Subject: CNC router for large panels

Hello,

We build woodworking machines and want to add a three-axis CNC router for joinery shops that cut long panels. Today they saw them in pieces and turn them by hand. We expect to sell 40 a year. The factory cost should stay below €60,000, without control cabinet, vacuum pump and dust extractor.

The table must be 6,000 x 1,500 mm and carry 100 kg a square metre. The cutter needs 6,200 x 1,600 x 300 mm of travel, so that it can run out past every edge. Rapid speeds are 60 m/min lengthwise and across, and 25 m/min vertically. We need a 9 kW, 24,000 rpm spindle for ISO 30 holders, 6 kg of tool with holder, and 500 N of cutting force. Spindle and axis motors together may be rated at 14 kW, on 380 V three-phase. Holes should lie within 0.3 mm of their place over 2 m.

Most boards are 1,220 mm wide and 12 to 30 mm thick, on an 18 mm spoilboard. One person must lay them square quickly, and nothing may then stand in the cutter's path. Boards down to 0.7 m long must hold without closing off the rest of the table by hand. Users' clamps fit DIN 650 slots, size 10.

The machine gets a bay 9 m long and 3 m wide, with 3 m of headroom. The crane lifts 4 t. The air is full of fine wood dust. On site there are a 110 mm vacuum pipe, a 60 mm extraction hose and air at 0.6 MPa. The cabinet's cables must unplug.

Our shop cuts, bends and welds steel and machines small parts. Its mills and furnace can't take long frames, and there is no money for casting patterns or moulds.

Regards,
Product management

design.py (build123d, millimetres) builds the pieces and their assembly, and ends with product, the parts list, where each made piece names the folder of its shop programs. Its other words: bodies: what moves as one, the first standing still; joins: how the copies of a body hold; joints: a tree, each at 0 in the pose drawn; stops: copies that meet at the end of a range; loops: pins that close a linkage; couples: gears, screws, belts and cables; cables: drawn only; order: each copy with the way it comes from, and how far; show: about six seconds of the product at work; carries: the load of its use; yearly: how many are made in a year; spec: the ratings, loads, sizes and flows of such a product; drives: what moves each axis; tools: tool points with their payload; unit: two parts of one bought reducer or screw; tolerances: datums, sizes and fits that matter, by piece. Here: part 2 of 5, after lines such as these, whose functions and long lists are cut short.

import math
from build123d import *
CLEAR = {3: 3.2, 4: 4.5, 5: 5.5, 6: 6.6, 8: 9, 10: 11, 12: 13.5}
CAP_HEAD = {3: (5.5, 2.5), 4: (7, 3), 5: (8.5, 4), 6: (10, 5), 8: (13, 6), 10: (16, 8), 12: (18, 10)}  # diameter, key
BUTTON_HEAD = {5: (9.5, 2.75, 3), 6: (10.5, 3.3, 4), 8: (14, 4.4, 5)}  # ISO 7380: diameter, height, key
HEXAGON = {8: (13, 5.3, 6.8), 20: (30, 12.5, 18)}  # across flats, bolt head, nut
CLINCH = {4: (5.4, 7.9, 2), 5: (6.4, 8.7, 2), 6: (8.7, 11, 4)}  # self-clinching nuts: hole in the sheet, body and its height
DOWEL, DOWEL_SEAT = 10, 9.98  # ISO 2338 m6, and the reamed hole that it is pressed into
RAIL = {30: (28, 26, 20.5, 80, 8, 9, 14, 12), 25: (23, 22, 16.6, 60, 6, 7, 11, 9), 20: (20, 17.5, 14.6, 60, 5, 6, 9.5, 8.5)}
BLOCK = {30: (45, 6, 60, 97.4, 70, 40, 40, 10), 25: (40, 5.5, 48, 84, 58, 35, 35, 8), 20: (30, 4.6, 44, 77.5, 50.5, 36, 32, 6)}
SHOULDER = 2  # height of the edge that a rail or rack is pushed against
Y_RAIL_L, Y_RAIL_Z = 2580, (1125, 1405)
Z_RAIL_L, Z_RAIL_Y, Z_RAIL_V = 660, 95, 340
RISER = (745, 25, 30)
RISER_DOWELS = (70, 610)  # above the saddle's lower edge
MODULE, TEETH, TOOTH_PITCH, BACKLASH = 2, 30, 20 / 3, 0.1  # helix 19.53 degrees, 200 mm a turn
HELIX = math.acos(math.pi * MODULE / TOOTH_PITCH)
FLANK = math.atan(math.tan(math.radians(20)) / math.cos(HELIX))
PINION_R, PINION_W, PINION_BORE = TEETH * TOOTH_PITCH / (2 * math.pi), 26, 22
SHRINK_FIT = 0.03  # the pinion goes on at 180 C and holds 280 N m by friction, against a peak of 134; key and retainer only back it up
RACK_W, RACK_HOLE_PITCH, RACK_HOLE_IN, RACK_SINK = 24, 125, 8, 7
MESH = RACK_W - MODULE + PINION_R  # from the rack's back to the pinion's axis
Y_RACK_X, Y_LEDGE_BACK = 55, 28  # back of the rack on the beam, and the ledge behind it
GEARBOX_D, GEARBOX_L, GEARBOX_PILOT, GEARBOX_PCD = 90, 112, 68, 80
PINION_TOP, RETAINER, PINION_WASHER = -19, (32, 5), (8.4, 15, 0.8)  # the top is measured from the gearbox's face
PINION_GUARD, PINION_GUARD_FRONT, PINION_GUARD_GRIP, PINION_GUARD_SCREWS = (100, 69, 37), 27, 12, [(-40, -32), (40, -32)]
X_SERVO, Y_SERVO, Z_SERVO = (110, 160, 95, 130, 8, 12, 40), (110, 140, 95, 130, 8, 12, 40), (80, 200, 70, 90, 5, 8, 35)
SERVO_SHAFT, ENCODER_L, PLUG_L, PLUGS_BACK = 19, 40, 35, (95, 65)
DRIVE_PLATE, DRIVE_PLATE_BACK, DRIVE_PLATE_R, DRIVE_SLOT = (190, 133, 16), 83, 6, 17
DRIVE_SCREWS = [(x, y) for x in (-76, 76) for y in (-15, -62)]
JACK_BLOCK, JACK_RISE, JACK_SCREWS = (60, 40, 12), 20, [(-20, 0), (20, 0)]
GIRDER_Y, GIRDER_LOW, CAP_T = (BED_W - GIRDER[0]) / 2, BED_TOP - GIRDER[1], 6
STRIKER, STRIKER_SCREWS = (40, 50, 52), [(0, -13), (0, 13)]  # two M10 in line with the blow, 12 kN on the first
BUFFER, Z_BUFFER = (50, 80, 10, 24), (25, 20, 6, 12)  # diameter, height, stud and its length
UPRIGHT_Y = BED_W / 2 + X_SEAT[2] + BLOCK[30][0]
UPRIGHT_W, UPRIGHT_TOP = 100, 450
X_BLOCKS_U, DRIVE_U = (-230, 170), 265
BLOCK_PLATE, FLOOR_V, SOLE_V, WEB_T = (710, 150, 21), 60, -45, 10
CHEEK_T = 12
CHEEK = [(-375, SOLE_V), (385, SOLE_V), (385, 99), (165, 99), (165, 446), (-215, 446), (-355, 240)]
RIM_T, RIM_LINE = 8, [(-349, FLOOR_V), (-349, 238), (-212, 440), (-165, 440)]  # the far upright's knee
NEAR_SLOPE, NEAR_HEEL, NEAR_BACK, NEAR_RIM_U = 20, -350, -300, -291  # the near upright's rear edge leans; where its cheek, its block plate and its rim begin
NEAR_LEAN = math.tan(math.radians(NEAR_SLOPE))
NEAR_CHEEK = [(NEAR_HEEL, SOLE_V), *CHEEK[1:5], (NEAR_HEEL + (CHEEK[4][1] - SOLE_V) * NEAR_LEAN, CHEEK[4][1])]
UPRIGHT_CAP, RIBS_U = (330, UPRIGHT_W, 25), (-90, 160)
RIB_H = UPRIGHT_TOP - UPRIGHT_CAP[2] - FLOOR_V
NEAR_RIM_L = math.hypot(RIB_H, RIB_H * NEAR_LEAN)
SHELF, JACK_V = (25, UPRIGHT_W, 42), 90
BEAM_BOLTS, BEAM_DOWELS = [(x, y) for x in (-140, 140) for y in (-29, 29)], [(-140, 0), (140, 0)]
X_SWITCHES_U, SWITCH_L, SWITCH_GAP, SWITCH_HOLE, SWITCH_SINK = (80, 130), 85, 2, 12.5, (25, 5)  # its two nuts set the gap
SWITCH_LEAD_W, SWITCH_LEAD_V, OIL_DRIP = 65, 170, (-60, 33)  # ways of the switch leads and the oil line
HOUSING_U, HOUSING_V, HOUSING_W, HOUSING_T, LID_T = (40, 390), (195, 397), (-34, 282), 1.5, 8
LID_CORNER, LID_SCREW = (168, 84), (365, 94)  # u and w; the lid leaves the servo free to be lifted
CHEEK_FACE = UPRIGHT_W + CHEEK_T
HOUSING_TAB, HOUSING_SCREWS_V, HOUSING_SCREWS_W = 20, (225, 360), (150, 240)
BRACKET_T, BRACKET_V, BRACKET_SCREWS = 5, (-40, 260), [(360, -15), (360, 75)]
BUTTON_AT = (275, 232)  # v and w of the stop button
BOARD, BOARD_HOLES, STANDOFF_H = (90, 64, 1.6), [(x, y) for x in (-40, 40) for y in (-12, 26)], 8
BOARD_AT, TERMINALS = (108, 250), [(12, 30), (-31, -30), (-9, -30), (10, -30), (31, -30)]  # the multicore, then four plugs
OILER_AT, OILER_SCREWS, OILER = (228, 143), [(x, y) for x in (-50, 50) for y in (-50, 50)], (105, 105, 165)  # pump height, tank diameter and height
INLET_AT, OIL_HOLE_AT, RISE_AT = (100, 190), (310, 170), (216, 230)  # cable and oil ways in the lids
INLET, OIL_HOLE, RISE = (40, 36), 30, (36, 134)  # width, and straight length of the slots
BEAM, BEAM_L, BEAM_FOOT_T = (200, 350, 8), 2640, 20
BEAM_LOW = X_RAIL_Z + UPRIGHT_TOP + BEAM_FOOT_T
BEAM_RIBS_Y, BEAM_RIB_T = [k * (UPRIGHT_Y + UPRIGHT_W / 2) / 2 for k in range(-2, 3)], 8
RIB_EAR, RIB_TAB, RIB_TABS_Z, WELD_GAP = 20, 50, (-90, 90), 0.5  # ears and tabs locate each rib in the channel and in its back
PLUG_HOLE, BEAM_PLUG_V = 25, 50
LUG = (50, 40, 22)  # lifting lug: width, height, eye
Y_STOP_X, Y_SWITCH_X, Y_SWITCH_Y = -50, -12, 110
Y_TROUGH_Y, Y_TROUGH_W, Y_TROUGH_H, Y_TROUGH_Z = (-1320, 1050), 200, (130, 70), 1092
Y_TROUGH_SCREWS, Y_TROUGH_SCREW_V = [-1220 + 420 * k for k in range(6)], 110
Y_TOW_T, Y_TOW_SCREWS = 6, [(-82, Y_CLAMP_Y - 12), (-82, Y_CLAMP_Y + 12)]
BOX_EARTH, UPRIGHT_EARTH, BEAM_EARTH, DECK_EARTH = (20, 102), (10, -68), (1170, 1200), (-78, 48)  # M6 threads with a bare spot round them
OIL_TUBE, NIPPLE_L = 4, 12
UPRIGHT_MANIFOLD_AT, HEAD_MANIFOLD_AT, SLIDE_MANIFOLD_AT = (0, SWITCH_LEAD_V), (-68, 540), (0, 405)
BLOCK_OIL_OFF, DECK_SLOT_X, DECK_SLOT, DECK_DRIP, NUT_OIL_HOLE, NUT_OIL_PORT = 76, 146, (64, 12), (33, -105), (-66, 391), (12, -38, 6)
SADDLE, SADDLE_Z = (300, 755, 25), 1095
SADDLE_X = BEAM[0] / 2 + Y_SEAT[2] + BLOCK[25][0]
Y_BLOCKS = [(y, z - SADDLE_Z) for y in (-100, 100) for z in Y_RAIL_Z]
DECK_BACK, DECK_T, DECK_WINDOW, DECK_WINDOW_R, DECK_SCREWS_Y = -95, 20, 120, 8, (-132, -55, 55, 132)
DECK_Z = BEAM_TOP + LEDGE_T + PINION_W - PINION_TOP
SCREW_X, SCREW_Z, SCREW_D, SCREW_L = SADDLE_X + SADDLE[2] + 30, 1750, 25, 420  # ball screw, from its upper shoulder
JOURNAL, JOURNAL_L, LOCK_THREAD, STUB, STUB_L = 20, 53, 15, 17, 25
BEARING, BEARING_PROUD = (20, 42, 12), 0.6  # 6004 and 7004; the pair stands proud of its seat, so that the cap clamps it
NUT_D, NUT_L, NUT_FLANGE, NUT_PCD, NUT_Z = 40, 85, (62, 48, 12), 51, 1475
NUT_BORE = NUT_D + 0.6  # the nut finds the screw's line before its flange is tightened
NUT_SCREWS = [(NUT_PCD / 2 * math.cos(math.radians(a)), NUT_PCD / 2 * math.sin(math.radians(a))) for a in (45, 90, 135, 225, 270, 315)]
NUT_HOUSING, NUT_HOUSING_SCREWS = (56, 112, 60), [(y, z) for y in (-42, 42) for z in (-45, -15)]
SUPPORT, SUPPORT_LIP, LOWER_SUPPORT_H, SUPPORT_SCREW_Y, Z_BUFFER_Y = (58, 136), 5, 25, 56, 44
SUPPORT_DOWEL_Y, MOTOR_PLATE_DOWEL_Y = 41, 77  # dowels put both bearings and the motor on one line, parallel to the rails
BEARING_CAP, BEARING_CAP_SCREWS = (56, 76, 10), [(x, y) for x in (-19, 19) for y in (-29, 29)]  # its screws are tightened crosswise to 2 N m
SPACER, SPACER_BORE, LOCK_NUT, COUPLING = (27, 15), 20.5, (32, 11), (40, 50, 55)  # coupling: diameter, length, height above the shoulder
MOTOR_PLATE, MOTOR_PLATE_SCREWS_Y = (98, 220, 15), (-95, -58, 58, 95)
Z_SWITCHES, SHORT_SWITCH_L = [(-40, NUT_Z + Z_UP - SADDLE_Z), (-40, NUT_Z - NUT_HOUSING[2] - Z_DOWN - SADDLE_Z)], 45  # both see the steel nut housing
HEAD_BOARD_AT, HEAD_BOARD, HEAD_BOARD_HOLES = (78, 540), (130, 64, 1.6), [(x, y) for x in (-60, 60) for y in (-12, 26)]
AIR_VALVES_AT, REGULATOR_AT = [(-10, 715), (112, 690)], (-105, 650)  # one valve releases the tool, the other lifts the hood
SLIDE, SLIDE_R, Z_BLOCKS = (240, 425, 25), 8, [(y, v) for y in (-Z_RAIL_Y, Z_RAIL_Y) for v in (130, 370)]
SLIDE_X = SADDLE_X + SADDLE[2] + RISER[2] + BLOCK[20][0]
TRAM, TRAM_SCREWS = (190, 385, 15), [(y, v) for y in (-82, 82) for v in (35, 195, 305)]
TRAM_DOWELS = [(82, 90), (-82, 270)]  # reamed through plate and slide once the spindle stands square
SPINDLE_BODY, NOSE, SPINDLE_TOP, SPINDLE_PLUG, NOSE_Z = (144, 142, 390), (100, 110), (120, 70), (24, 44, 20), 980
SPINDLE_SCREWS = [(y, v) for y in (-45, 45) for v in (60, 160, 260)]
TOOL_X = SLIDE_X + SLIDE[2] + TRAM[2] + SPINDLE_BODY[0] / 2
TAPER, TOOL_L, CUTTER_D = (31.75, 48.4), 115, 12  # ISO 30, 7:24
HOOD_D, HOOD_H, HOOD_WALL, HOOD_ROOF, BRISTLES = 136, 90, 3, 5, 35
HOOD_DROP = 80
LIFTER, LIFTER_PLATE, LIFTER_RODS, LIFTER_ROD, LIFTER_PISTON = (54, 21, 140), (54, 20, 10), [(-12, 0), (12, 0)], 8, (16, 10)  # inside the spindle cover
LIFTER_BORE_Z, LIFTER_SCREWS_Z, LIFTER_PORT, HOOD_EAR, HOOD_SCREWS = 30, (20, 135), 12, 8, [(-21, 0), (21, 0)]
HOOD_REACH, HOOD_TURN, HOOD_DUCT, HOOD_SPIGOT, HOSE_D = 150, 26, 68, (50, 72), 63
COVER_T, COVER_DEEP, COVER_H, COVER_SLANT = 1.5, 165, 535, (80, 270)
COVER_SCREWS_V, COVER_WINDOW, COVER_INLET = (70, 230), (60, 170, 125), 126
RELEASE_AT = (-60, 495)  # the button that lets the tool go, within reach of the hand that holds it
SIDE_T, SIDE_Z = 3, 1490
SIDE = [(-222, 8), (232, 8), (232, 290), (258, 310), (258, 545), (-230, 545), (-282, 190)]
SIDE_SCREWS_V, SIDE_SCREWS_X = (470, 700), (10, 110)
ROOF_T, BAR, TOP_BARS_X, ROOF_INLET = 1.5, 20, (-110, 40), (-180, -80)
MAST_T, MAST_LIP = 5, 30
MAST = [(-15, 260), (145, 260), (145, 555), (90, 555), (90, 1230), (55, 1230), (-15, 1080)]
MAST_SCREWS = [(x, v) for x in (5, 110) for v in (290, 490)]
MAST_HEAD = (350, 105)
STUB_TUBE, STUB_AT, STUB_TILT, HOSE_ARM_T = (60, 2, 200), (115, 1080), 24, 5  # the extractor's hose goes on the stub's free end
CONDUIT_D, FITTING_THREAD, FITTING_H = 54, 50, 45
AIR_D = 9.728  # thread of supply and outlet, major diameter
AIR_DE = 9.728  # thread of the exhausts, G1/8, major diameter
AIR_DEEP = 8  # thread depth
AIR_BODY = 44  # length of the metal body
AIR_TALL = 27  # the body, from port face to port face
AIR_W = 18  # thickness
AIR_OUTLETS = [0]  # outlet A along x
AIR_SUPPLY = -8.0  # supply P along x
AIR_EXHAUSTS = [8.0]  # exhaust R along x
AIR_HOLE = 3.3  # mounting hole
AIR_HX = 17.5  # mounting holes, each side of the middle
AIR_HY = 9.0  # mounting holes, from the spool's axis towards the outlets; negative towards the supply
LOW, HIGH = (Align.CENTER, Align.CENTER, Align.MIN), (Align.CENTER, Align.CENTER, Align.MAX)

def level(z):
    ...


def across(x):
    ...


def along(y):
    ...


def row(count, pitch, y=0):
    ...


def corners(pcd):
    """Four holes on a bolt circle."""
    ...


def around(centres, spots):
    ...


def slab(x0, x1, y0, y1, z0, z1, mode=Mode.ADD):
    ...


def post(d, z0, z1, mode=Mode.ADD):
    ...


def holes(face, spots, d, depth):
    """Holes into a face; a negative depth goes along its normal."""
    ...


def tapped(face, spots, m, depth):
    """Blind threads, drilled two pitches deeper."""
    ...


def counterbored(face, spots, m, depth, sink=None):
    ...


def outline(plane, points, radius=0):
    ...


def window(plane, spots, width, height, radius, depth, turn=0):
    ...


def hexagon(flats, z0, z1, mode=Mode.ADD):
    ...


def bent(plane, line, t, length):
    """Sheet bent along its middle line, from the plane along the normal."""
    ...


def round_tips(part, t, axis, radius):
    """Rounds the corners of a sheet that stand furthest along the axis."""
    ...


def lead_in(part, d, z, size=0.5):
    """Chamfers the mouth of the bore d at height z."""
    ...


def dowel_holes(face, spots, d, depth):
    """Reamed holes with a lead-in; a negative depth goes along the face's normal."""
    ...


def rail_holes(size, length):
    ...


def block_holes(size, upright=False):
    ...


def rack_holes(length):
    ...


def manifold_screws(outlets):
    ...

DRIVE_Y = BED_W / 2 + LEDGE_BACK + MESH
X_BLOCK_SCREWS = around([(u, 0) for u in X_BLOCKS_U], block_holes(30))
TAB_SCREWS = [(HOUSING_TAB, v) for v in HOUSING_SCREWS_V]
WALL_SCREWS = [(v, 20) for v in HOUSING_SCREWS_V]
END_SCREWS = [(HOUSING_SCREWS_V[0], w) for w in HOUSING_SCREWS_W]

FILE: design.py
def upright_cheek(points):
    top = level(CHEEK_T)
    extrude(outline(Plane.XY, points, 12), CHEEK_T)
    holes(top, X_BLOCK_SCREWS, 20, CHEEK_T)  # the driver reaches the block screws here
    window(top, [(BOARD_AT[0], SWITCH_LEAD_V)], 44, 16, 8, CHEEK_T)
    holes(top, TAB_SCREWS + around([UPRIGHT_MANIFOLD_AT], [(u, -v) for u, v in manifold_screws(3)]), 5, CHEEK_T)  # M5
    holes(top, BRACKET_SCREWS + around([(DRIVE_U, JACK_V)], JACK_SCREWS), 6, CHEEK_T)  # M6
    tapped(top, around([BOARD_AT], BOARD_HOLES), 3, 8)


def make_near_upright_cheek():
    with BuildPart() as cheek:
        upright_cheek(NEAR_CHEEK)
    return cheek.part


def make_upright_cheek():
    with BuildPart() as cheek:
        upright_cheek(CHEEK)
    return cheek.part


def upright_floor(back):
    slab(back, BLOCK_PLATE[0] / 2, -WEB_T / 2, WEB_T / 2, 0, UPRIGHT_W - BLOCK_PLATE[2])
    holes(along(-WEB_T / 2), [(u, SWITCH_LEAD_W - BLOCK_PLATE[2]) for u in X_SWITCHES_U], 20, WEB_T)  # a switch lead and its plug pass here


def make_near_upright_floor():
    with BuildPart() as floor:
        upright_floor(NEAR_BACK)
    return floor.part


def make_upright_floor():
    with BuildPart() as floor:
        upright_floor(-BLOCK_PLATE[0] / 2)
    return floor.part


def make_near_upright_rim():
    """A straight bar along the slope, mitred to the floor and the cap."""
    half = RIM_T / 2
    with BuildPart() as rim:
        extrude(outline(Plane.XY, [(x - y * NEAR_LEAN, y) for x, y in ((0, -half), (NEAR_RIM_L, -half), (NEAR_RIM_L, half), (0, half))]), UPRIGHT_W)
    return rim.part


def make_upright_rim():
    with BuildPart() as rim:
        bent(Plane.XY, RIM_LINE, RIM_T, UPRIGHT_W)
    return rim.part


def make_upright_rib():
    with BuildPart() as rib:
        slab(-WEB_T / 2, WEB_T / 2, FLOOR_V, FLOOR_V + RIB_H, 0, UPRIGHT_W)
        holes(across(WEB_T / 2), WALL_SCREWS, 5, WEB_T)  # M5
    return rib.part


def make_upright_cap():
    thick = UPRIGHT_CAP[2]
    with BuildPart() as cap:
        Box(*UPRIGHT_CAP, align=HIGH)
        holes(level(0), BEAM_BOLTS, 12, thick)  # M12
        holes(level(0), BEAM_DOWELS, DOWEL_SEAT, thick)
        lead_in(cap, DOWEL_SEAT, 0)
    return cap.part


def make_drive_shelf():
    with BuildPart() as shelf:
        Box(*SHELF, align=HIGH)
        tapped(level(0), [(0, y - DRIVE_Y + UPRIGHT_Y + UPRIGHT_W / 2) for _, y in DRIVE_SCREWS[:2]], 10, 22)
    return shelf.part


def drive_plate(plate):
    """Carries a gearbox by its pilot; the pinion hangs below."""
    length, width, thick = DRIVE_PLATE
    slab(-length / 2, length / 2, -DRIVE_PLATE_BACK, width - DRIVE_PLATE_BACK, -thick, 0)
    fillet(plate.edges().filter_by(Axis.Z), DRIVE_PLATE_R)
    holes(level(0), [(0, 0)], 50, thick)
    holes(level(0), [(0, 0)], GEARBOX_PILOT, 4)  # H7
    lead_in(plate, GEARBOX_PILOT, 0)
    counterbored(level(-thick), corners(GEARBOX_PCD), 6, -thick)


def make_x_drive_plate():
    with BuildPart() as plate:
        drive_plate(plate)
        holes(level(0), [OIL_DRIP], 4, DRIVE_PLATE[2])
        window(level(0), DRIVE_SCREWS, DRIVE_SLOT, CLEAR[10], CLEAR[10] / 2, DRIVE_PLATE[2], 90)  # slots set the mesh
    return plate.part


def make_y_drive_plate():
    with BuildPart() as plate:
        drive_plate(plate)
        holes(level(0), DRIVE_SCREWS, 10, DRIVE_PLATE[2])  # M10
        holes(level(0), PINION_GUARD_SCREWS, 5, DRIVE_PLATE[2])  # M5
    return plate.part


def make_pinion_guard():
    """Keeps fingers out of the mesh on the beam."""
    length, width, height = PINION_GUARD
    with BuildPart() as guard:
        slab(-length / 2, length / 2, PINION_GUARD_FRONT - width, PINION_GUARD_FRONT, -height, 0)
        fillet(guard.edges().filter_by(Axis.Z), 8)
        post(74, -height, 0, Mode.SUBTRACT)
        slab(-30, 30, 0, PINION_GUARD_FRONT, -height, 0, Mode.SUBTRACT)
        counterbored(level(-height), PINION_GUARD_SCREWS, 5, -height, height - PINION_GUARD_GRIP)
    return guard.part


def make_pinion_retainer():
    with BuildPart() as retainer:
        post(RETAINER[0], 0, RETAINER[1])
        post(CLEAR[8], 0, RETAINER[1], Mode.SUBTRACT)
    return retainer.part


def make_jack_block():
    length, height, thick = JACK_BLOCK
    with BuildPart() as block:
        with Locations((0, JACK_RISE / 2)):
            Box(length, height, thick, align=LOW)
        holes(level(thick), JACK_SCREWS, CLEAR[6], thick)
        holes(level(thick), [(0, JACK_RISE)], 8, thick)  # M8
    return block.part


def make_housing_bracket():
    web, flange = HOUSING_U[1] - HOUSING_T - BRACKET_T / 2, CHEEK_FACE + BRACKET_T / 2
    with BuildPart() as bracket:
        bent(along(BRACKET_V[1]), [(BRACKET_SCREWS[0][0] - 15, flange), (web, flange), (web, HOUSING_W[1] - 5)], BRACKET_T, BRACKET_V[1] - BRACKET_V[0])
        round_tips(bracket, BRACKET_T, Axis.Z, 15)
        holes(level(CHEEK_FACE), BRACKET_SCREWS, CLEAR[6], -BRACKET_T)
        holes(across(web + BRACKET_T / 2), END_SCREWS, 5, BRACKET_T)  # M5
    return bracket.part


def make_drive_housing():
    mid = HOUSING_T / 2
    back, front, out, tab = HOUSING_U[0] + mid, HOUSING_U[1] - mid, HOUSING_W[1] - mid, CHEEK_FACE + mid
    line = [(HOUSING_TAB - 10, tab), (back, tab), (back, out), (front, out), (front, HOUSING_W[0])]
    with BuildPart() as housing:
        bent(along(HOUSING_V[1]), line, HOUSING_T, HOUSING_V[1] - HOUSING_V[0])
        holes(level(CHEEK_FACE), TAB_SCREWS, CLEAR[6], -HOUSING_T)
        holes(across(HOUSING_U[1]), END_SCREWS, CLEAR[6], HOUSING_T)
        holes(across(HOUSING_U[0]), [BUTTON_AT], 22.3, -HOUSING_T)  # IEC 60947-5-1, 22 mm
    return housing.part


def make_housing_wall():
    """Covers the servo toward the table and on top."""
    mid, (low, top), end = HOUSING_T / 2, HOUSING_V, HOUSING_U[1] - HOUSING_T - 1
    u, w = RIBS_U[1] - WEB_T / 2 - mid, HOUSING_W[0] + mid
    with BuildPart() as wall:
        bent(along(top - 4), [(u, WALL_SCREWS[0][1] + 12), (u, w), (end, w)], HOUSING_T, top - low - 4)
        bent(across(LID_CORNER[0]), [(top - 20, w), (top + mid, w), (top + mid, LID_CORNER[1])], HOUSING_T, end - LID_CORNER[0])
        slab(2 * LID_SCREW[0] - end, end, top, top + HOUSING_T, LID_CORNER[1], LID_SCREW[1] + 10)
        holes(across(u + mid), WALL_SCREWS, CLEAR[6], HOUSING_T)
        holes(along(top), [LID_SCREW], CLEAR[6], HOUSING_T)
        window(level(w + mid), around([(DRIVE_U, top - 50)], row(8, 20)), 60, 6, 3, HOUSING_T, 90)  # vents
    return wall.part


def housing_lid():
    """Welded to the cheek, so that the cables stay where they are when the housing comes off."""
    back, front, outer, (notch, inner) = HOUSING_U[0] + 2.5, HOUSING_U[1] - 2.5, HOUSING_W[1] - 2.5, LID_CORNER
    extrude(outline(Plane.XZ, [(back, CHEEK_FACE), (notch, CHEEK_FACE), (notch, inner), (front, inner), (front, outer), (back, outer)], 3), LID_T, dir=(0, 1, 0))
    holes(Plane.XZ, [LID_SCREW], 5, LID_T)  # M5


def make_near_lid():
    with BuildPart() as lid:
        housing_lid()
        holes(Plane.XZ, around([OILER_AT], OILER_SCREWS), 5, LID_T)  # M5
        holes(Plane.XZ, [OIL_HOLE_AT], OIL_HOLE, LID_T)
        window(Plane.XZ, [INLET_AT], sum(INLET), INLET[0], INLET[0] / 2, LID_T, 90)
    return lid.part


def make_far_lid():
    with BuildPart() as lid:
        housing_lid()
        window(Plane.XZ, [RISE_AT], sum(RISE), RISE[0], RISE[0] / 2, LID_T)
    return lid.part


# ================================================================ beam
def make_beam():
    """Front, top and bottom are one channel, so that the ribs are welded to all three before the back goes on."""
    width, height, wall = BEAM
    front, z = (wall - width) / 2, (height - wall) / 2
    with BuildPart() as beam:
        bent(across(-BEAM_L / 2), [(width / 2, z), (front, z), (front, -z), (width / 2, -z)], wall, BEAM_L)
        with Locations(*[(y, width / 2) for y in BEAM_RIBS_Y]):
            Box(BEAM_RIB_T + WELD_GAP, 2 * (wall + RIB_EAR + WELD_GAP), height, mode=Mode.SUBTRACT)
    return beam.part


def make_beam_back():
    _, height, wall = BEAM
    middle = BEAM_LOW + height / 2
    with BuildPart() as back:
        Box(BEAM_L, height - 2 * wall, wall, align=LOW)
        with Locations(*[(y, z) for y in BEAM_RIBS_Y for z in RIB_TABS_Z]):
            Box(BEAM_RIB_T + WELD_GAP, RIB_TAB + 2 * WELD_GAP, wall, align=LOW, mode=Mode.SUBTRACT)
        holes(level(wall), [(y, Y_TROUGH_Z + Y_TROUGH_SCREW_V - middle) for y in Y_TROUGH_SCREWS], 6, wall)  # M6 for the trough
        holes(level(wall), [(BEAM_EARTH[0], BEAM_EARTH[1] - middle)], 6, wall)  # M6
    return back.part


def make_beam_rib():
    width, height, wall = BEAM
    back, half = wall - width / 2, BEAM_RIB_T / 2
    with BuildPart() as rib:
        Box(width - 2 * wall, height - 2 * wall - 2 * WELD_GAP, BEAM_RIB_T)
        chamfer(rib.edges().filter_by(Axis.Z).group_by(Axis.X)[-1], 15)
        slab(back, back + RIB_EAR, -height / 2, height / 2, -half, half)
        for z in RIB_TABS_Z:
            slab(-width / 2, back, z - RIB_TAB / 2, z + RIB_TAB / 2, -half, half)
        window(level(half), [(0, 0)], 200, 80, 40, BEAM_RIB_T, 90)
    return rib.part


def make_beam_cap():
    width, height, wall = BEAM
    with BuildPart() as cap:
        with BuildSketch():
            RectangleRounded(width - 4, height - 4, 2 * wall - 2)
            with Locations((0, height / 2)):
                SlotOverall(2 * LUG[1], LUG[0], rotation=90)
        extrude(amount=CAP_T)
        holes(level(CAP_T), [(0, height / 2 + LUG[1] - LUG[0] / 2)], LUG[2], CAP_T)
        holes(level(CAP_T), [(0, BEAM_PLUG_V)], PLUG_HOLE, CAP_T)  # vent, plugged after painting
    return cap.part


def make_beam_foot():
    with BuildPart() as foot:
        Box(*UPRIGHT_CAP[:2], BEAM_FOOT_T, align=LOW)
        counterbored(level(BEAM_FOOT_T), BEAM_BOLTS, 12, BEAM_FOOT_T)
        holes(level(BEAM_FOOT_T), BEAM_DOWELS, DOWEL, BEAM_FOOT_T)  # H7; a fitter reams them with the cap's once the gantry stands square
        lead_in(foot, DOWEL, 0)
    return foot.part


# ================================================================ saddle and Z axis
Y_DRIVE_X = Y_RACK_X - MESH
Y_BLOCK_SCREWS = around(Y_BLOCKS, block_holes(25))
Z_BLOCK_SCREWS = around(Z_BLOCKS, block_holes(20, upright=True))
DECK_SCREWS = [(y, DECK_Z + DECK_T / 2 - SADDLE_Z) for y in DECK_SCREWS_Y]
Y_SWITCHES = [(Y_SWITCH_X, s * Y_SWITCH_Y) for s in (-1, 1)]
STRIKERS = [(Y_STOP_X, s * (SADDLE[0] - STRIKER[1]) / 2) for s in (-1, 1)]
THRUST_SEAT = 2 * BEARING[2] - BEARING_PROUD
UPPER_SUPPORT_H = SUPPORT_LIP + THRUST_SEAT
SUPPORTS_Z = (SCREW_Z + THRUST_SEAT, SCREW_Z - SCREW_L)  # their tops
SUPPORT_SCREWS = [(s * SUPPORT_SCREW_Y, z - h / 2 - SADDLE_Z) for z, h in zip(SUPPORTS_Z, (UPPER_SUPPORT_H, LOWER_SUPPORT_H)) for s in (-1, 1)]
SUPPORT_DOWELS = [(math.copysign(SUPPORT_DOWEL_Y, y), v) for y, v in SUPPORT_SCREWS]
Y_BLOCK_DOWELS = row(2, 240, Y_RAIL_Z[1] - SADDLE_Z + (BLOCK[25][2] + DOWEL) / 2)  # they rest on the upper blocks' reference sides
SCREW_OFF = SCREW_X - SADDLE_X - SADDLE[2]
MOTOR_PLATE_SCREWS = [(-SCREW_OFF - SADDLE[2] / 2, y) for y in MOTOR_PLATE_SCREWS_Y]
MOTOR_PLATE_DOWELS = [(MOTOR_PLATE_SCREWS[0][0], s * MOTOR_PLATE_DOWEL_Y) for s in (-1, 1)]
AIR_SCREWS = row(2, 2 * AIR_HX, AIR_HY)
SLIDE_NUT_SCREWS = around([(0, NUT_Z - SADDLE_Z)], NUT_HOUSING_SCREWS)


def make_saddle():
    width, height, thick = SADDLE
    face = level(thick)
    with BuildPart() as saddle:
        slab(-width / 2, width / 2, 0, height, 0, thick)
        counterbored(face, Y_BLOCK_SCREWS, 6, thick)
        counterbored(face, DECK_SCREWS, 8, thick)
        tapped(face, [(s * Z_RAIL_Y, Z_RAIL_V + v) for s in (-1, 1) for v, _ in rail_holes(20, Z_RAIL_L)], 5, 14)
        dowel_holes(face, [(s * Z_RAIL_Y, v) for s in (-1, 1) for v in RISER_DOWELS] + SUPPORT_DOWELS, DOWEL_SEAT, thick)
        dowel_holes(level(0), Y_BLOCK_DOWELS, DOWEL_SEAT, -thick)
        dowel_holes(along(height), row(2, 2 * MOTOR_PLATE_DOWEL_Y, thick / 2), DOWEL_SEAT, -16)
        holes(face, SUPPORT_SCREWS, 8, thick)  # M8
        holes(face, Z_SWITCHES, SWITCH_HOLE, thick)
        holes(face, Z_SWITCHES, *SWITCH_SINK)
        tapped(level(0), around([HEAD_BOARD_AT], HEAD_BOARD_HOLES) + around([*AIR_VALVES_AT, REGULATOR_AT], AIR_SCREWS), 3, -8)
        tapped(level(0), around([HEAD_MANIFOLD_AT], [(y, -v) for y, v in manifold_screws(5)]), 5, -11)
        tapped(along(height), [(y, thick / 2) for y in MOTOR_PLATE_SCREWS_Y], 6, -18)
        for s in (-1, 1):
            tapped(across(s * width / 2), [(v, thick / 2) for v in SIDE_SCREWS_V], 6, s * 16)
    return saddle.part


def make_z_riser():
    length, width, height = RISER
    start = -Z_RAIL_L / 2
    with BuildPart() as riser:
        slab(start, start + length, -width / 2, width / 2, 0, height + SHOULDER)
        slab(start, start + length, -RAIL[20][0] / 2, width / 2, height, height + SHOULDER, Mode.SUBTRACT)
        holes(level(height), rail_holes(20, Z_RAIL_L), CLEAR[5], height)
        holes(level(height), [(v - Z_RAIL_V, 0) for v in RISER_DOWELS], DOWEL, height)  # H7
        lead_in(riser, DOWEL, height)
    return riser.part


def make_deck():
    half, top = SADDLE[0] / 2, level(DECK_T)
    with BuildPart() as deck:
        slab(DECK_BACK, SADDLE_X, -half, half, 0, DECK_T)
        window(top, [(Y_DRIVE_X, 0)], DECK_WINDOW, DECK_WINDOW, DECK_WINDOW_R, DECK_T)
        window(top, [(Y_DRIVE_X + y, x) for x, y in DRIVE_SCREWS], DRIVE_SLOT, CLEAR[10], CLEAR[10] / 2, DECK_T)  # slots set the mesh
        holes(top, Y_SWITCHES, SWITCH_HOLE, DECK_T)
        holes(top, [*Y_TOW_SCREWS, DECK_EARTH], 6, DECK_T)  # M6
        holes(top, around(STRIKERS, STRIKER_SCREWS), CLEAR[10], DECK_T)
        window(top, [(DECK_SLOT_X, 0)], *DECK_SLOT, DECK_SLOT[1] / 2, DECK_T, 90)  # oil lines and the lower Z switch's lead
        holes(top, [DECK_DRIP], OIL_TUBE, DECK_T)
        tapped(across(SADDLE_X), [(y, DECK_T / 2) for y in DECK_SCREWS_Y], 8, 22)
        tapped(across(DECK_BACK), [(y, DECK_T / 2) for y, _ in JACK_SCREWS], 6, -16)
        for s in (-1, 1):
            tapped(along(s * half), [(x, DECK_T / 2) for x in SIDE_SCREWS_X], 6, -s * 16)
    return deck.part


def make_striker():
    with BuildPart() as striker:
        Box(*STRIKER, align=HIGH)
        tapped(level(0), STRIKER_SCREWS, 10, 23)
    return striker.part


def screw_support(height):
    """A block across the ball screw, screwed to the saddle; its top is z = 0."""
    slab(-SCREW_OFF, SUPPORT[0] - SCREW_OFF, -SUPPORT[1] / 2, SUPPORT[1] / 2, -height, 0)
    counterbored(across(SUPPORT[0] - SCREW_OFF), row(2, 2 * SUPPORT_SCREW_Y, -height / 2), 8, SUPPORT[0])
    dowel_holes(across(-SCREW_OFF), row(2, 2 * SUPPORT_DOWEL_Y, -height / 2), DOWEL, -16)  # H7


def make_upper_support():
    with BuildPart() as support:
        screw_support(UPPER_SUPPORT_H)
        holes(level(0), [(0, 0)], BEARING[1], THRUST_SEAT)  # H7
        holes(level(0), [(0, 0)], 35, UPPER_SUPPORT_H)
        lead_in(support, BEARING[1], 0)
        tapped(level(0), BEARING_CAP_SCREWS, 5, 14)
        tapped(level(-UPPER_SUPPORT_H), [(0, Z_BUFFER_Y)], Z_BUFFER[2], -15)
    return support.part


def make_lower_support():
    with BuildPart() as support:
        screw_support(LOWER_SUPPORT_H)
        holes(level(0), [(0, 0)], BEARING[1], LOWER_SUPPORT_H)  # H7; the bearing floats in it
        lead_in(support, BEARING[1], 0)
        tapped(level(0), [(0, Z_BUFFER_Y)], Z_BUFFER[2], 15)
    return support.part


def make_bearing_cap():
    with BuildPart() as cap:
        Box(*BEARING_CAP, align=LOW)
        fillet(cap.edges().filter_by(Axis.Z), 6)
        holes(level(BEARING_CAP[2]), [(0, 0)], 35, BEARING_CAP[2])
        holes(level(BEARING_CAP[2]), BEARING_CAP_SCREWS, CLEAR[5], BEARING_CAP[2])
    return cap.part


def make_bearing_spacer():
    with BuildPart() as spacer:
        post(SPACER[0], 0, SPACER[1])
        post(SPACER_BORE, 0, SPACER[1], Mode.SUBTRACT)
    return spacer.part


def make_nut_housing():
    depth, width, height = NUT_HOUSING
    front = SLIDE_X - SCREW_X
    with BuildPart() as housing:
        slab(front - depth, front, -width / 2, width / 2, -height, 0)
        holes(level(0), [(0, 0)], NUT_BORE, height)
        lead_in(housing, NUT_BORE, 0)
        tapped(level(0), NUT_SCREWS, 6, 16)
        tapped(across(front), NUT_HOUSING_SCREWS, 8, 22)
    return housing.part


def make_z_motor_plate():
    depth, width, thick = MOTOR_PLATE
    back = SADDLE_X - SCREW_X
    with BuildPart() as plate:
        slab(back, back + depth, -width / 2, width / 2, 0, thick)
        holes(level(thick), [(0, 0)], Z_SERVO[2], thick)  # H7
        lead_in(plate, Z_SERVO[2], thick)
        holes(level(thick), corners(Z_SERVO[3]), Z_SERVO[4], thick)  # M5
        holes(level(thick), MOTOR_PLATE_SCREWS, CLEAR[6], thick)
        dowel_holes(level(0), MOTOR_PLATE_DOWELS, DOWEL, -thick)  # H7
    return plate.part


def make_z_slide():
    width, height, thick = SLIDE
    with BuildPart() as slide:
        slab(-width / 2, width / 2, 0, height, 0, thick)
        fillet(slide.edges().filter_by(Axis.Z), SLIDE_R)
        counterbored(level(thick), Z_BLOCK_SCREWS, 5, thick, 5)
        counterbored(level(thick), SLIDE_NUT_SCREWS, 8, thick)
        holes(level(thick), TRAM_SCREWS, 8, thick)  # M8
        dowel_holes(level(thick), TRAM_DOWELS, DOWEL_SEAT, thick)
        tapped(level(thick), around([SLIDE_MANIFOLD_AT], manifold_screws(5)), 5, 11)
        holes(level(thick), [NUT_OIL_HOLE], CLEAR[5], thick)
    return slide.part


def make_tramming_plate():
    width, height, thick = TRAM
    with BuildPart() as plate:
        slab(-width / 2, width / 2, 0, height, 0, thick)
        holes(level(thick), TRAM_SCREWS, CLEAR[8], thick)
        dowel_holes(level(0), TRAM_DOWELS, DOWEL, -thick)  # H7
        counterbored(level(0), SPINDLE_SCREWS, 8, -thick)
        for s in (-1, 1):
            tapped(across(s * width / 2), [(v, thick / 2 + 1) for v in COVER_SCREWS_V], 5, s * 13)
    return plate.part


# ================================================================ covers of the head
def make_spindle_cover():
    mid, front = COVER_T / 2, COVER_DEEP - COVER_T / 2
    side, lid = TRAM[0] / 2 + mid, TRAM[0] - 6 * COVER_T
    with BuildPart() as cover:
        bent(Plane.XY, [(1, -side), (front, -side), (front, side), (1, side)], COVER_T, COVER_H - 3 * COVER_T)
        extrude(outline(Plane.XZ, [(0, COVER_H - COVER_SLANT[1]), (COVER_SLANT[0], COVER_H), (0, COVER_H)]), TRAM[0], both=True, mode=Mode.SUBTRACT)
        bent(along(lid / 2), [(front, COVER_H - 20), (front, COVER_H - mid), (COVER_SLANT[0], COVER_H - mid)], COVER_T, lid)
        holes(level(COVER_H), [(COVER_INLET, 0)], FITTING_THREAD + 0.5, COVER_T)
        window(across(COVER_DEEP), [(0, COVER_WINDOW[2])], *COVER_WINDOW[:2], 12, COVER_T)  # the spindle's cooling air leaves here
        holes(across(COVER_DEEP), [RELEASE_AT], 22.3, COVER_T)  # IEC 60947-5-1, 22 mm
        holes(along(-side - mid), [(TRAM[2] / 2 + 1, v) for v in COVER_SCREWS_V], CLEAR[5], 2 * side + COVER_T)
    return cover.part


def hood_body(inset, mode):
    """The drum round the spindle's nose, and the level duct with its round end."""
    duct, top = HOOD_DUCT - 2 * inset, -HOOD_ROOF * bool(inset)
    with BuildPart(mode=Mode.PRIVATE) as body:
        with BuildSketch(level(top)):
            with Locations((HOOD_REACH / 2, 0)):
                SlotCenterToCenter(HOOD_REACH, duct)
        extrude(amount=inset - top + 18 - HOOD_H)
        fillet(body.edges().group_by(Axis.Z)[0], 25 - inset)
        post(HOOD_D - 2 * inset, -HOOD_H, top)
    add(body.part, mode=mode)


LIFTER_Y = (SPINDLE_BODY[1] + LIFTER[1]) / 2

def make_dust_hood():
    ear = Rot(0, 0, -HOOD_TURN) * Pos(0, LIFTER_Y)
    with BuildPart() as hood:
        hood_body(0, Mode.ADD)
        with Locations(ear):  # it hangs on the lifting cylinder
            slab(-LIFTER[0] / 2, LIFTER[0] / 2, NOSE[0] / 2 - LIFTER_Y, LIFTER[1] / 2, -HOOD_EAR, 0)
        with Locations((HOOD_REACH, 0)):
            post(HOOD_DUCT, 0, HOOD_SPIGOT[0])
            post(HOSE_D - 3, 0, HOOD_SPIGOT[1])
            post(HOSE_D - 3 - 2 * HOOD_WALL, -HOOD_ROOF, HOOD_SPIGOT[1], Mode.SUBTRACT)
        hood_body(HOOD_WALL, Mode.SUBTRACT)
        holes(level(0), [(0, 0)], NOSE[0] + 1, HOOD_ROOF)
        holes(ear, HOOD_SCREWS, CLEAR[5], HOOD_EAR)
    return hood.part


BACK_LEAN = math.degrees(math.atan2(SIDE[5][0] - SIDE[6][0], SIDE[5][1] - SIDE[6][1]))
BACK_WALL = Pos(SIDE[6][0], 0, SIDE[6][1]) * Rot(0, BACK_LEAN - 90, 0)  # its outer face: x up the wall, z outward
# The roof's outer face over each of its four bars
BAR_FACES = [*[Pos(x, 0, SIDE[4][1]) for x in TOP_BARS_X], Pos(SIDE[3][0], 0, SIDE[3][1] + 18) * Rot(0, 90, 0), BACK_WALL * Pos(35, 0)]
BAR_SCREWS = [(0, -110), (0, 110)]
BARS = [face * Pos(0, 0, -ROOF_T - BAR / 2) for face in BAR_FACES]
BAR_ENDS = [(bar.position.X, bar.position.Z) for bar in BARS]
SIDE_SCREWS = [*[(SADDLE_X + SADDLE[2] / 2, SADDLE_Z + v - SIDE_Z) for v in SIDE_SCREWS_V], *[(x, DECK_Z + DECK_T / 2 - SIDE_Z) for x in SIDE_SCREWS_X], *BAR_ENDS]


def make_head_side():
    with BuildPart() as side:
        extrude(outline(Plane.XY, SIDE, 4), SIDE_T)
        holes(level(SIDE_T), SIDE_SCREWS, CLEAR[6], SIDE_T)
        holes(level(SIDE_T), MAST_SCREWS, CLINCH[5][0], SIDE_T)
    return side.part


def make_head_bar():
    with BuildPart() as bar:
        Box(BAR, SADDLE[0], BAR)
        tapped(level(BAR / 2), BAR_SCREWS, 5, 13)
        for s in (-1, 1):
            tapped(along(s * SADDLE[0] / 2), [(0, 0)], 6, -s * 16)
    return bar.part


def make_head_roof():
    mid, top = ROOF_T / 2, SIDE[4][1]
    knee = (BACK_WALL * Pos(0, 0, -mid)).position
    ridge = knee.X + (top - mid - knee.Z) * math.tan(math.radians(BACK_LEAN))
    line = [(SIDE[0][0] + mid, SIDE[0][1] + 2), (knee.X, knee.Z), (ridge, top - mid), (SIDE[4][0] - mid, top - mid), (SIDE[3][0] - mid, SIDE[3][1])]
    with BuildPart() as roof:
        bent(along(SADDLE[0] / 2 - 0.5), line, ROOF_T, SADDLE[0] - 1)
        for face in BAR_FACES:
            holes(face, BAR_SCREWS, CLEAR[6], ROOF_T)
        holes(level(top), [(SCREW_X, 0)], 70, ROOF_T)  # the Z motor's end stands through
        holes(level(top), [ROOF_INLET], FITTING_THREAD + 0.5, ROOF_T)
        window(Plane(BACK_WALL), around([(190, 0)], row(8, 24)), 180, 8, 4, ROOF_T, 90)  # vents
    return roof.part


def mast_leg():
    """Its foot has a lip that stands outward."""
    (_, low), (front, _), (_, high) = MAST[:3]
    mid = MAST_T / 2
    extrude(outline(Plane.XY, MAST), MAST_T)
    slab(front - 20, front, low, high, 0, MAST_T, Mode.SUBTRACT)
    bent(along(high), [(front - 30, mid), (front - mid, mid), (front - mid, MAST_LIP)], MAST_T, high - low)
    holes(level(MAST_T), MAST_SCREWS, CLEAR[5], MAST_T)
    holes(level(MAST_T), [BAR_ENDS[1]], 14, MAST_T)  # clears a screw's head


def make_near_mast_leg():
    with BuildPart() as leg:
        mast_leg()
    return leg.part


def make_far_mast_leg():
    with BuildPart() as leg:
        mast_leg()
        mirror(about=Plane.XY, mode=Mode.REPLACE)
    return leg.part


def make_mast_head():
    with BuildPart() as head:
        Box(*MAST_HEAD, MAST_T, align=LOW)
        fillet(head.edges().filter_by(Axis.Z), 5)
    return head.part


STUB_PLACE = Pos(STUB_AT[0], 0, STUB_AT[1]) * Rot(0, 90 + STUB_TILT, 0)


def make_hose_arm():
    x, top = MAST[4][0] + MAST_T, MAST[4][1]
    a, b = [(STUB_PLACE * Pos(-STUB_TUBE[0] / 2, 0, s)).position for s in (70, 160)]
    with BuildPart() as arm:
        extrude(outline(Plane.XY, [(x, top - 15), (x, top - 80), (a.X, a.Z), (b.X, b.Z)]), HOSE_ARM_T / 2, both=True)
    return arm.part


def make_hose_stub():
    d, wall, length = STUB_TUBE
    with BuildPart() as stub:
        post(d, 0, length)
        post(d - 2 * wall, 0, length, Mode.SUBTRACT)
    return stub.part


def make_junction_board():
    with BuildPart() as board:
        Box(*BOARD, align=LOW)
        holes(level(BOARD[2]), BOARD_HOLES, CLEAR[3], BOARD[2])
    return board.part


def make_head_board():
    with BuildPart() as board:
        Box(*HEAD_BOARD, align=LOW)
        holes(level(HEAD_BOARD[2]), HEAD_BOARD_HOLES, CLEAR[3], HEAD_BOARD[2])
    return board.part


# ================================================================ bought: fasteners
def make_cap_screw(m, length):
    head, key = CAP_HEAD[m]
    with BuildPart() as screw:
        post(m, -length, 0)
        post(head, 0, m)
        hexagon(key, 0.45 * m, m, Mode.SUBTRACT)
    return screw.part


def make_button_screw(m, length):
    head, height, key = BUTTON_HEAD[m]
    with BuildPart() as screw:
        post(m, -length, 0)
        post(head, 0, height)
        fillet(screw.edges().sort_by(Axis.Z)[-1], 0.8 * height)
        hexagon(key, 0.4 * height, height, Mode.SUBTRACT)
    return screw.part


def make_bolt(m, length):
    with BuildPart() as bolt:
        post(m, -length, 0)
        chamfer(bolt.edges().sort_by(Axis.Z)[0], 0.6)
        hexagon(HEXAGON[m][0], 0, HEXAGON[m][1])
    return bolt.part


def make_nut(m, flats, height):
    with BuildPart() as nut:
        hexagon(flats, 0, height)
        post(m, 0, height, Mode.SUBTRACT)
    return nut.part


def make_clinch_nut(m):
    shank, body, height = CLINCH[m]
    with BuildPart() as nut:
        post(body, 0, height)
        post(shank, -0.9, 0)
        post(m, -0.9, height, Mode.SUBTRACT)
    return nut.part


def make_ring(bore, outside, width):
    with BuildPart() as ring:
        post(outside, 0, width)
        post(bore, 0, width, Mode.SUBTRACT)
    return ring.part


def make_dowel(d, length):
    with BuildPart() as dowel:
        post(d, 0, length)
        chamfer(dowel.edges().filter_by(GeomType.CIRCLE), d / 10)
    return dowel.part


def make_standoff():
    with BuildPart() as standoff:
        hexagon(5.5, 0, STANDOFF_H)
        post(3, -6, 0)
        post(3, 2, STANDOFF_H, Mode.SUBTRACT)
    return standoff.part


def make_buffer(d, height, stud, stud_l):
    with BuildPart() as buffer:
        post(d, 0, height)
        fillet(buffer.edges().sort_by(Axis.Z)[-1], d / 10)
        post(stud, -stud_l, 0)
    return buffer.part


def make_grommet(panel, hole, straight=0, blind=False):
    """Snaps into a hole or a slot."""
    steps = [(hole + 5, 0, 2, Mode.ADD), (hole, -panel, 0, Mode.ADD), (hole + 1.2, -panel - 2, -panel, Mode.ADD), (hole - 4, -panel - 2, 0 if blind else 2, Mode.SUBTRACT)]
    with BuildPart() as grommet:
        for d, z0, z1, mode in steps:
            with BuildSketch(level(z0)):
                if straight:
                    SlotCenterToCenter(straight, d)
                else:
                    Circle(d / 2)
            extrude(amount=z1 - z0, mode=mode)
    return grommet.part


# ================================================================ bought: guides and drives
def rail_section(size, play=0):
    width, height, waist = RAIL[size][:3]
    w, n = width / 2 + play, waist / 2 + play
    half = [(w, 0), (w, 0.45 * height), (n, 0.58 * height), (n, 0.68 * height), (w, 0.8 * height), (w, 0.95 * height + play), (w - 0.05 * height, height + play)]
    return outline(Plane.YZ, half + [(-y, z) for y, z in reversed(half)])


def make_rail(size, length):
    # The caps that come with it are tapped in flush over its screws
    height, hole, head, sink = RAIL[size][1], *RAIL[size][5:]
    with BuildPart() as rail:
        extrude(rail_section(size), length / 2, both=True)
        with Locations(level(height)), Locations(*rail_holes(size, length)):
            CounterBoreHole(hole / 2, head / 2, sink, height)
    return rail.part


def make_block(size):
    top, gap, width, length, steel, _, _, thread = BLOCK[size]
    with BuildPart() as block:
        slab(-steel / 2, steel / 2, -width / 2, width / 2, gap, top)
        slab(-length / 2, length / 2, 1 - width / 2, width / 2 - 1, gap, top - 2)  # end caps with wipers
        with Locations(across(length / 2)), Locations((0, top - 6)):  # oil fitting
            post(6, 0, NIPPLE_L)
        extrude(rail_section(size, 0.05), length / 2, both=True, mode=Mode.SUBTRACT)
        holes(level(top), block_holes(size), RAIL[size][4], thread)
    return block.part


def make_rack(length):
    """Its back is y = 0, and a gap is centred on each end at half height."""
    lean, pitch_line = math.tan(HELIX), MODULE - RACK_W
    half = TOOTH_PITCH / 4 + BACKLASH / 2
    tip, root = half + MODULE * math.tan(FLANK), half - 1.25 * MODULE * math.tan(FLANK)
    gap = [(-tip, -RACK_W), (-root, pitch_line + 1.25 * MODULE), (root, pitch_line + 1.25 * MODULE), (tip, -RACK_W)]
    teeth = around([(k * TOOTH_PITCH - (length + lean * RACK_W) / 2, 0) for k in range(-1, round(length / TOOTH_PITCH) + 2)], gap)
    with BuildPart() as rack:
        extrude(outline(Plane.XY, [(teeth[0][0], 0), *teeth, (teeth[-1][0], 0)]), RACK_W / math.cos(HELIX), dir=(math.sin(HELIX), 0, math.cos(HELIX)))
        Box(length, 3 * RACK_W, 3 * RACK_W, mode=Mode.INTERSECT)
        counterbored(level(RACK_W), rack_holes(length), 6, RACK_W, RACK_SINK)
    return rack.part


def key(shaft, z0, z1, play=0, mode=Mode.ADD):
    """A DIN 6885 key 6 wide on the +x side of a shaft, or with play its keyway."""
    slab(0, shaft / 2 + 2.5 + 10 * play, -3 - play / 2, 3 + play / 2, z0, z1, mode)


def make_pinion():
    """Involute teeth on a helix; at half the rack's height one points to +y."""
    base, low = PINION_R * math.cos(FLANK), PINION_TOP - PINION_W
    root, tip, twist = PINION_R - 1.25 * MODULE, PINION_R + MODULE, math.tan(HELIX) / PINION_R

    def flank(tooth, side, r):
        roll = math.acos(min(base / r, 1))
        half = math.pi / (2 * TEETH) + math.tan(FLANK) - FLANK - math.tan(roll) + roll
        angle = math.pi / 2 + twist * RACK_W / 2 + 2 * math.pi * tooth / TEETH + side * half
        return r * math.cos(angle), r * math.sin(angle)

    with BuildPart() as pinion:
        with BuildSketch(level(low), mode=Mode.PRIVATE) as teeth:
            with BuildLine():
                for k in range(TEETH):
                    for side in (-1, 1):
                        ThreePointArc(*[flank(k, side, r) for r in (root, PINION_R, tip)])
                    Line(flank(k, -1, tip), flank(k, 1, tip))
                    Line(flank(k, 1, root), flank(k + 1, -1, root))
            make_face()
        add(Solid.extrude_linear_with_rotation(teeth.sketch.face(), (0, 0, low), (0, 0, PINION_W), -math.degrees(twist * PINION_W)))
        post(PINION_BORE - SHRINK_FIT, low, PINION_TOP, Mode.SUBTRACT)
        key(PINION_BORE, low, PINION_TOP, 0.03, Mode.SUBTRACT)
    return pinion.part


def make_gearbox_case():
    frame, _, pilot, pcd, screw = X_SERVO[:5]
    with BuildPart() as case:
        slab(-frame / 2, frame / 2, -frame / 2, frame / 2, 75, GEARBOX_L)
        chamfer(case.edges().filter_by(Axis.Z), 5)
        post(GEARBOX_D, 0, 75)
        post(GEARBOX_PILOT - 0.03, -3, 0)
        for d, z0, z1 in ((30.06, -3, 20), (61, 20, 60), (36.06, 60, GEARBOX_L), (pilot, GEARBOX_L - 4, GEARBOX_L)):
            post(d, z0, z1, Mode.SUBTRACT)
        holes(level(0), corners(GEARBOX_PCD), 6, -13)
        holes(level(GEARBOX_L), corners(pcd), screw, 16)
    return case.part


def make_gearbox_output():
    end = PINION_TOP - PINION_W + 1
    with BuildPart() as output:
        post(PINION_BORE, end, PINION_TOP)
        chamfer(output.edges().sort_by(Axis.Z)[0], 0.5)
        key(PINION_BORE, end + 2, PINION_TOP - 2)
        post(30, PINION_TOP, 21)
        post(60, 20.05, 59.95)  # planet carrier
        post(8, end, end + 19, Mode.SUBTRACT)
    return output.part


def make_gearbox_input():
    with BuildPart() as hub:
        post(36, 60, GEARBOX_L - 5)
        post(SERVO_SHAFT, GEARBOX_L - X_SERVO[6], GEARBOX_L, Mode.SUBTRACT)
        key(SERVO_SHAFT, GEARBOX_L - X_SERVO[6], GEARBOX_L, 0.03, Mode.SUBTRACT)
    return hub.part


def make_servo_case(frame, length, pilot, pcd, screw, flange, shaft):
    with BuildPart() as case:
        Box(frame, frame, length - ENCODER_L, align=LOW)
        chamfer(case.edges().filter_by(Axis.Z), math.ceil(frame - (pcd / 2 - screw) * math.sqrt(2)))
        with BuildSketch():
            RectangleRounded(frame, frame, 5)
        extrude(amount=flange)
        post(pilot - 0.03, -3, 0)
        post(0.8 * frame, length - ENCODER_L, length)  # encoder
        fillet(case.edges().sort_by(Axis.Z)[-1], 5)
        with Locations(along(-frame / 2)), Locations(*[(0, length - back) for back in PLUGS_BACK]):  # keyed plugs for power and encoder
            post(24, 0, 16)
            post(19, 0, PLUG_L)
        post(20.06, -3, length - ENCODER_L, Mode.SUBTRACT)
        post(frame / 2 + 1, 20, length - ENCODER_L - 15, Mode.SUBTRACT)
        holes(level(flange), corners(pcd), CLEAR[screw], flange)
    return case.part


def make_servo_rotor(frame, length, pilot, pcd, screw, flange, shaft):
    with BuildPart() as rotor:
        post(SERVO_SHAFT - 0.01, -shaft, 0)
        chamfer(rotor.edges().sort_by(Axis.Z)[0], 0.5)
        key(SERVO_SHAFT, 2 - shaft, -8)
        post(20, -3, length - ENCODER_L - 1)
        post(frame / 2, 20.05, length - ENCODER_L - 15.05)
    return rotor.part


def make_ball_screw():
    end = -SCREW_L - BEARING[2]
    with BuildPart() as screw:
        post(SCREW_D, -SCREW_L, 0)
        post(JOURNAL, end - 4, JOURNAL_L)
        post(STUB, JOURNAL_L, JOURNAL_L + STUB_L)
        ends = screw.edges().filter_by(GeomType.CIRCLE).sort_by(Axis.Z)
        chamfer([ends[0], ends[-1]], 0.5)
        post(JOURNAL, end - 1.3, end, Mode.SUBTRACT)  # groove for DIN 471
        post(JOURNAL - 1, end - 1.3, end)
    return screw.part


def make_ball_nut():
    d, flats, thick = NUT_FLANGE
    with BuildPart() as nut:
        post(d, 0, thick)
        Box(flats, d, thick, align=LOW, mode=Mode.INTERSECT)
        post(NUT_D - 0.03, thick - NUT_L, 0)
        chamfer(nut.edges().sort_by(Axis.Z)[0], 0.8)
        with Locations(along(NUT_OIL_PORT[1])), Locations(NUT_OIL_PORT[::2]):  # oil fitting
            post(6, -NIPPLE_L, 0)
        post(SCREW_D + 0.4, thick - NUT_L, thick, Mode.SUBTRACT)
        holes(level(thick), NUT_SCREWS, CLEAR[6], thick)
    return nut.part


def make_lock_nut():
    with BuildPart() as nut:
        post(LOCK_NUT[0], 0, LOCK_NUT[1])
        post(JOURNAL, 0, LOCK_NUT[1], Mode.SUBTRACT)
        with PolarLocations(LOCK_NUT[0] / 2, 4):
            Box(4, 4, LOCK_NUT[1], align=LOW, mode=Mode.SUBTRACT)
    return nut.part


def make_circlip():
    with BuildPart() as clip:
        post(JOURNAL + 4, 0, 1.2)
        slab(0, JOURNAL / 2 + 3.5, -5, 5, 0, 1.2)
        slab(0, JOURNAL, -1, 1, 0, 1.2, Mode.SUBTRACT)
        post(JOURNAL - 1, 0, 1.2, Mode.SUBTRACT)
    return clip.part


def make_coupling():
    d, length, _ = COUPLING
    with BuildPart() as coupling:
        post(d - 4, 0, length)  # spider
        for z0, z1 in ((0, 18), (length - 18, length)):
            post(d, z0, z1)
            slab(-d / 2, 0, -0.6, 0.6, z0, z1, Mode.SUBTRACT)  # slit of the clamp hub
        post(STUB, 0, length / 2, Mode.SUBTRACT)
        post(SERVO_SHAFT, length / 2, length, Mode.SUBTRACT)
        key(SERVO_SHAFT, length / 2, length, 0.03, Mode.SUBTRACT)
    return coupling.part


# ================================================================ bought: spindle and tool
SPINDLE_H = NOSE[1] + SPINDLE_BODY[2] + SPINDLE_TOP[1]
INLET_X = SLIDE_X + SLIDE[2] + COVER_INLET
IN_CONDUIT = {"power": (0, -12.5), "release": (0, -1), "purge": (0, 7), "sensors": (0, 14), "button": (9, -4), "lift": (9, 6), "oil": (-9, 4)}  # outward of the arch, and across it
SPINDLE_THREADS = [(y, v + SADDLE_Z - NOSE_Z) for y, v in SPINDLE_SCREWS]
LIFTER_THREADS = [(0, NOSE[1] + z) for z in LIFTER_SCREWS_Z]
SHANK = [(TAPER[0] / 2, 0), (TAPER[0] / 2 - TAPER[1] * 7 / 48, TAPER[1])]
COLLET_SEAT = [(12, -34), (16, -62)]  # ER32


def make_spindle_case():
    top = NOSE[1] + SPINDLE_BODY[2]
    with BuildPart() as case:
        with Locations((0, 0, NOSE[1])):
            Box(*SPINDLE_BODY, align=LOW)
        chamfer(case.edges().filter_by(Axis.Z), 12)
        with Locations(*[(SPINDLE_BODY[0] / 2, y, NOSE[1] + 30) for y, _ in row(5, 14)]):  # cooling grooves
            Box(10, 6, SPINDLE_BODY[2] - 60, align=LOW, mode=Mode.SUBTRACT)
        post(NOSE[0], 0, NOSE[1])
        chamfer(case.edges().sort_by(Axis.Z)[0], 8)
        post(SPINDLE_TOP[0], top, SPINDLE_H)  # release piston, and the fan on the shaft
        with Locations((INLET_X - TOOL_X, 0, SPINDLE_H)):  # plug for power, air and sensors
            Box(*SPINDLE_PLUG, align=LOW)
        post(55.06, 0, top - 20, Mode.SUBTRACT)
        post(71, 170, 400, Mode.SUBTRACT)
        holes(across(-SPINDLE_BODY[0] / 2), SPINDLE_THREADS, 8, -17)
        holes(along(SPINDLE_BODY[1] / 2), LIFTER_THREADS, 5, -12)
    return case.part


def make_spindle_shaft():
    with BuildPart() as shaft:
        post(55, 0, NOSE[1] + SPINDLE_BODY[2] - 21)
        post(70, 170.05, 399.95)  # rotor
        revolve(outline(Plane.XZ, [(0, 0), *SHANK, (6.5, TAPER[1]), (6.5, 73), (0, 73)]), Axis.Z, mode=Mode.SUBTRACT)
    return shaft.part


def make_tool_holder():
    section = [(0, 72), (6.5, 72), (6.5, 67), (4.5, 65), (4.5, TAPER[1]), *reversed(SHANK), (TAPER[0] / 2, -3), (25, -3), (25, -8), (22, -10), (22, -12), (25, -14), (25, -19), (20, -19), (20, -62), *reversed(COLLET_SEAT), (12, -28), (0, -28)]
    with BuildPart() as holder:
        revolve(outline(Plane.XZ, section), Axis.Z)
    return holder.part


def make_collet():
    with BuildPart() as collet:
        revolve(outline(Plane.XZ, [(CUTTER_D / 2, -34), *COLLET_SEAT, (16, -68), (12, -74), (CUTTER_D / 2, -74)]), Axis.Z)
        for z, start in ((-74, 0), (-68, 22.5)):  # slit from each end in turn
            with Locations((0, 0, z)), PolarLocations(11, 8, start):
                Box(12, 0.8, 34, align=LOW, mode=Mode.SUBTRACT)
    return collet.part


def make_collet_nut():
    with BuildPart() as nut:
        revolve(outline(Plane.XZ, [(20, -50), (25, -50), (25, -70), (21, -74), (12, -74), (16, -68), (16.5, -65), (20, -65)]), Axis.Z)
        with Locations((0, 0, -74)), PolarLocations(25, 6):
            Box(5, 6, 14, align=LOW, mode=Mode.SUBTRACT)
    return nut.part


def make_cutter():
    with BuildPart() as cutter:
        post(CUTTER_D, -TOOL_L, -36)
        with BuildSketch(level(-TOOL_L)), PolarLocations(0, 2):  # two straight flutes with raked edges
            Polygon((1.5, 0), (7, 1), (7, 7), (1.5, 5), align=None)
        extrude(amount=32, mode=Mode.SUBTRACT)
    return cutter.part


def make_brush():
    with BuildPart() as brush:
        post(HOOD_D - 2 * HOOD_WALL - 0.2, 0, 10)
        post(HOOD_D, -BRISTLES, 0)
        post(HOOD_D - 4 * HOOD_WALL, -BRISTLES, 10, Mode.SUBTRACT)
    return brush.part


LIFTER_TOP = LIFTER_PLATE[2] + 1 + LIFTER[2]


def make_hood_cylinder():
    bore, piston = LIFTER_PISTON
    with BuildPart() as body:
        with Locations((0, 0, LIFTER_TOP)):
            Box(*LIFTER, align=HIGH)
        with Locations(*LIFTER_RODS):
            post(9, LIFTER_TOP, LIFTER_TOP + LIFTER_PORT)  # push-in throttles
            post(LIFTER_ROD + 0.06, 0, LIFTER_BORE_Z, Mode.SUBTRACT)
            post(bore + 0.06, LIFTER_BORE_Z, LIFTER_BORE_Z + HOOD_DROP + piston, Mode.SUBTRACT)
        counterbored(along(LIFTER[1] / 2), [(0, z) for z in LIFTER_SCREWS_Z], 5, -LIFTER[1])
    return body.part


def make_hood_rods():
    (bore, piston), top = LIFTER_PISTON, LIFTER_BORE_Z + HOOD_DROP
    with BuildPart() as rods:
        Box(*LIFTER_PLATE, align=LOW)
        with Locations(*LIFTER_RODS):
            post(LIFTER_ROD, 0, top)
            post(bore, top, top + piston)
        holes(level(0), HOOD_SCREWS, 5, -LIFTER_PLATE[2])
    return rods.part


def make_hose_clip():
    """A cuff that is screwed onto the hose, with a worm-drive band round the spigot."""
    bore, grip = STUB_TUBE[0], HOOD_SPIGOT[1] - HOOD_SPIGOT[0]
    with BuildPart() as clip:
        post(HOOD_DUCT, -grip, grip)
        post(HOOD_DUCT + 1.5, -17, -5)
        with Locations(along(0)), Locations((HOOD_DUCT / 2 + 4, -11)):
            post(10, -10, 10)
        post(bore, -grip, 0, Mode.SUBTRACT)
        post(HOSE_D + 0.5, 0, grip, Mode.SUBTRACT)
    return clip.part


# ================================================================ bought: air, vacuum, oil and electrics
def make_air_body():
    with BuildPart() as body:
        with Locations((0, 0, AIR_W / 2)):
            Box(AIR_BODY, AIR_TALL, AIR_W)
        fillet(body.edges().filter_by(Axis.X), 1)
        with Locations((-AIR_HX, AIR_HY), (AIR_HX, AIR_HY)):
            Cylinder(AIR_HOLE / 2, 3 * AIR_W, mode=Mode.SUBTRACT)
        with Locations(*[Location((x, AIR_TALL / 2, AIR_W / 2), (90, 0, 0)) for x in AIR_OUTLETS], Location((AIR_SUPPLY, -AIR_TALL / 2, AIR_W / 2), (90, 0, 0))):
            Cylinder(AIR_D / 2, 2 * AIR_DEEP, mode=Mode.SUBTRACT)
        with Locations(*[Location((x, -AIR_TALL / 2, AIR_W / 2), (90, 0, 0)) for x in AIR_EXHAUSTS]):
            Cylinder(AIR_DE / 2, 2 * AIR_DEEP, mode=Mode.SUBTRACT)
    return body.part
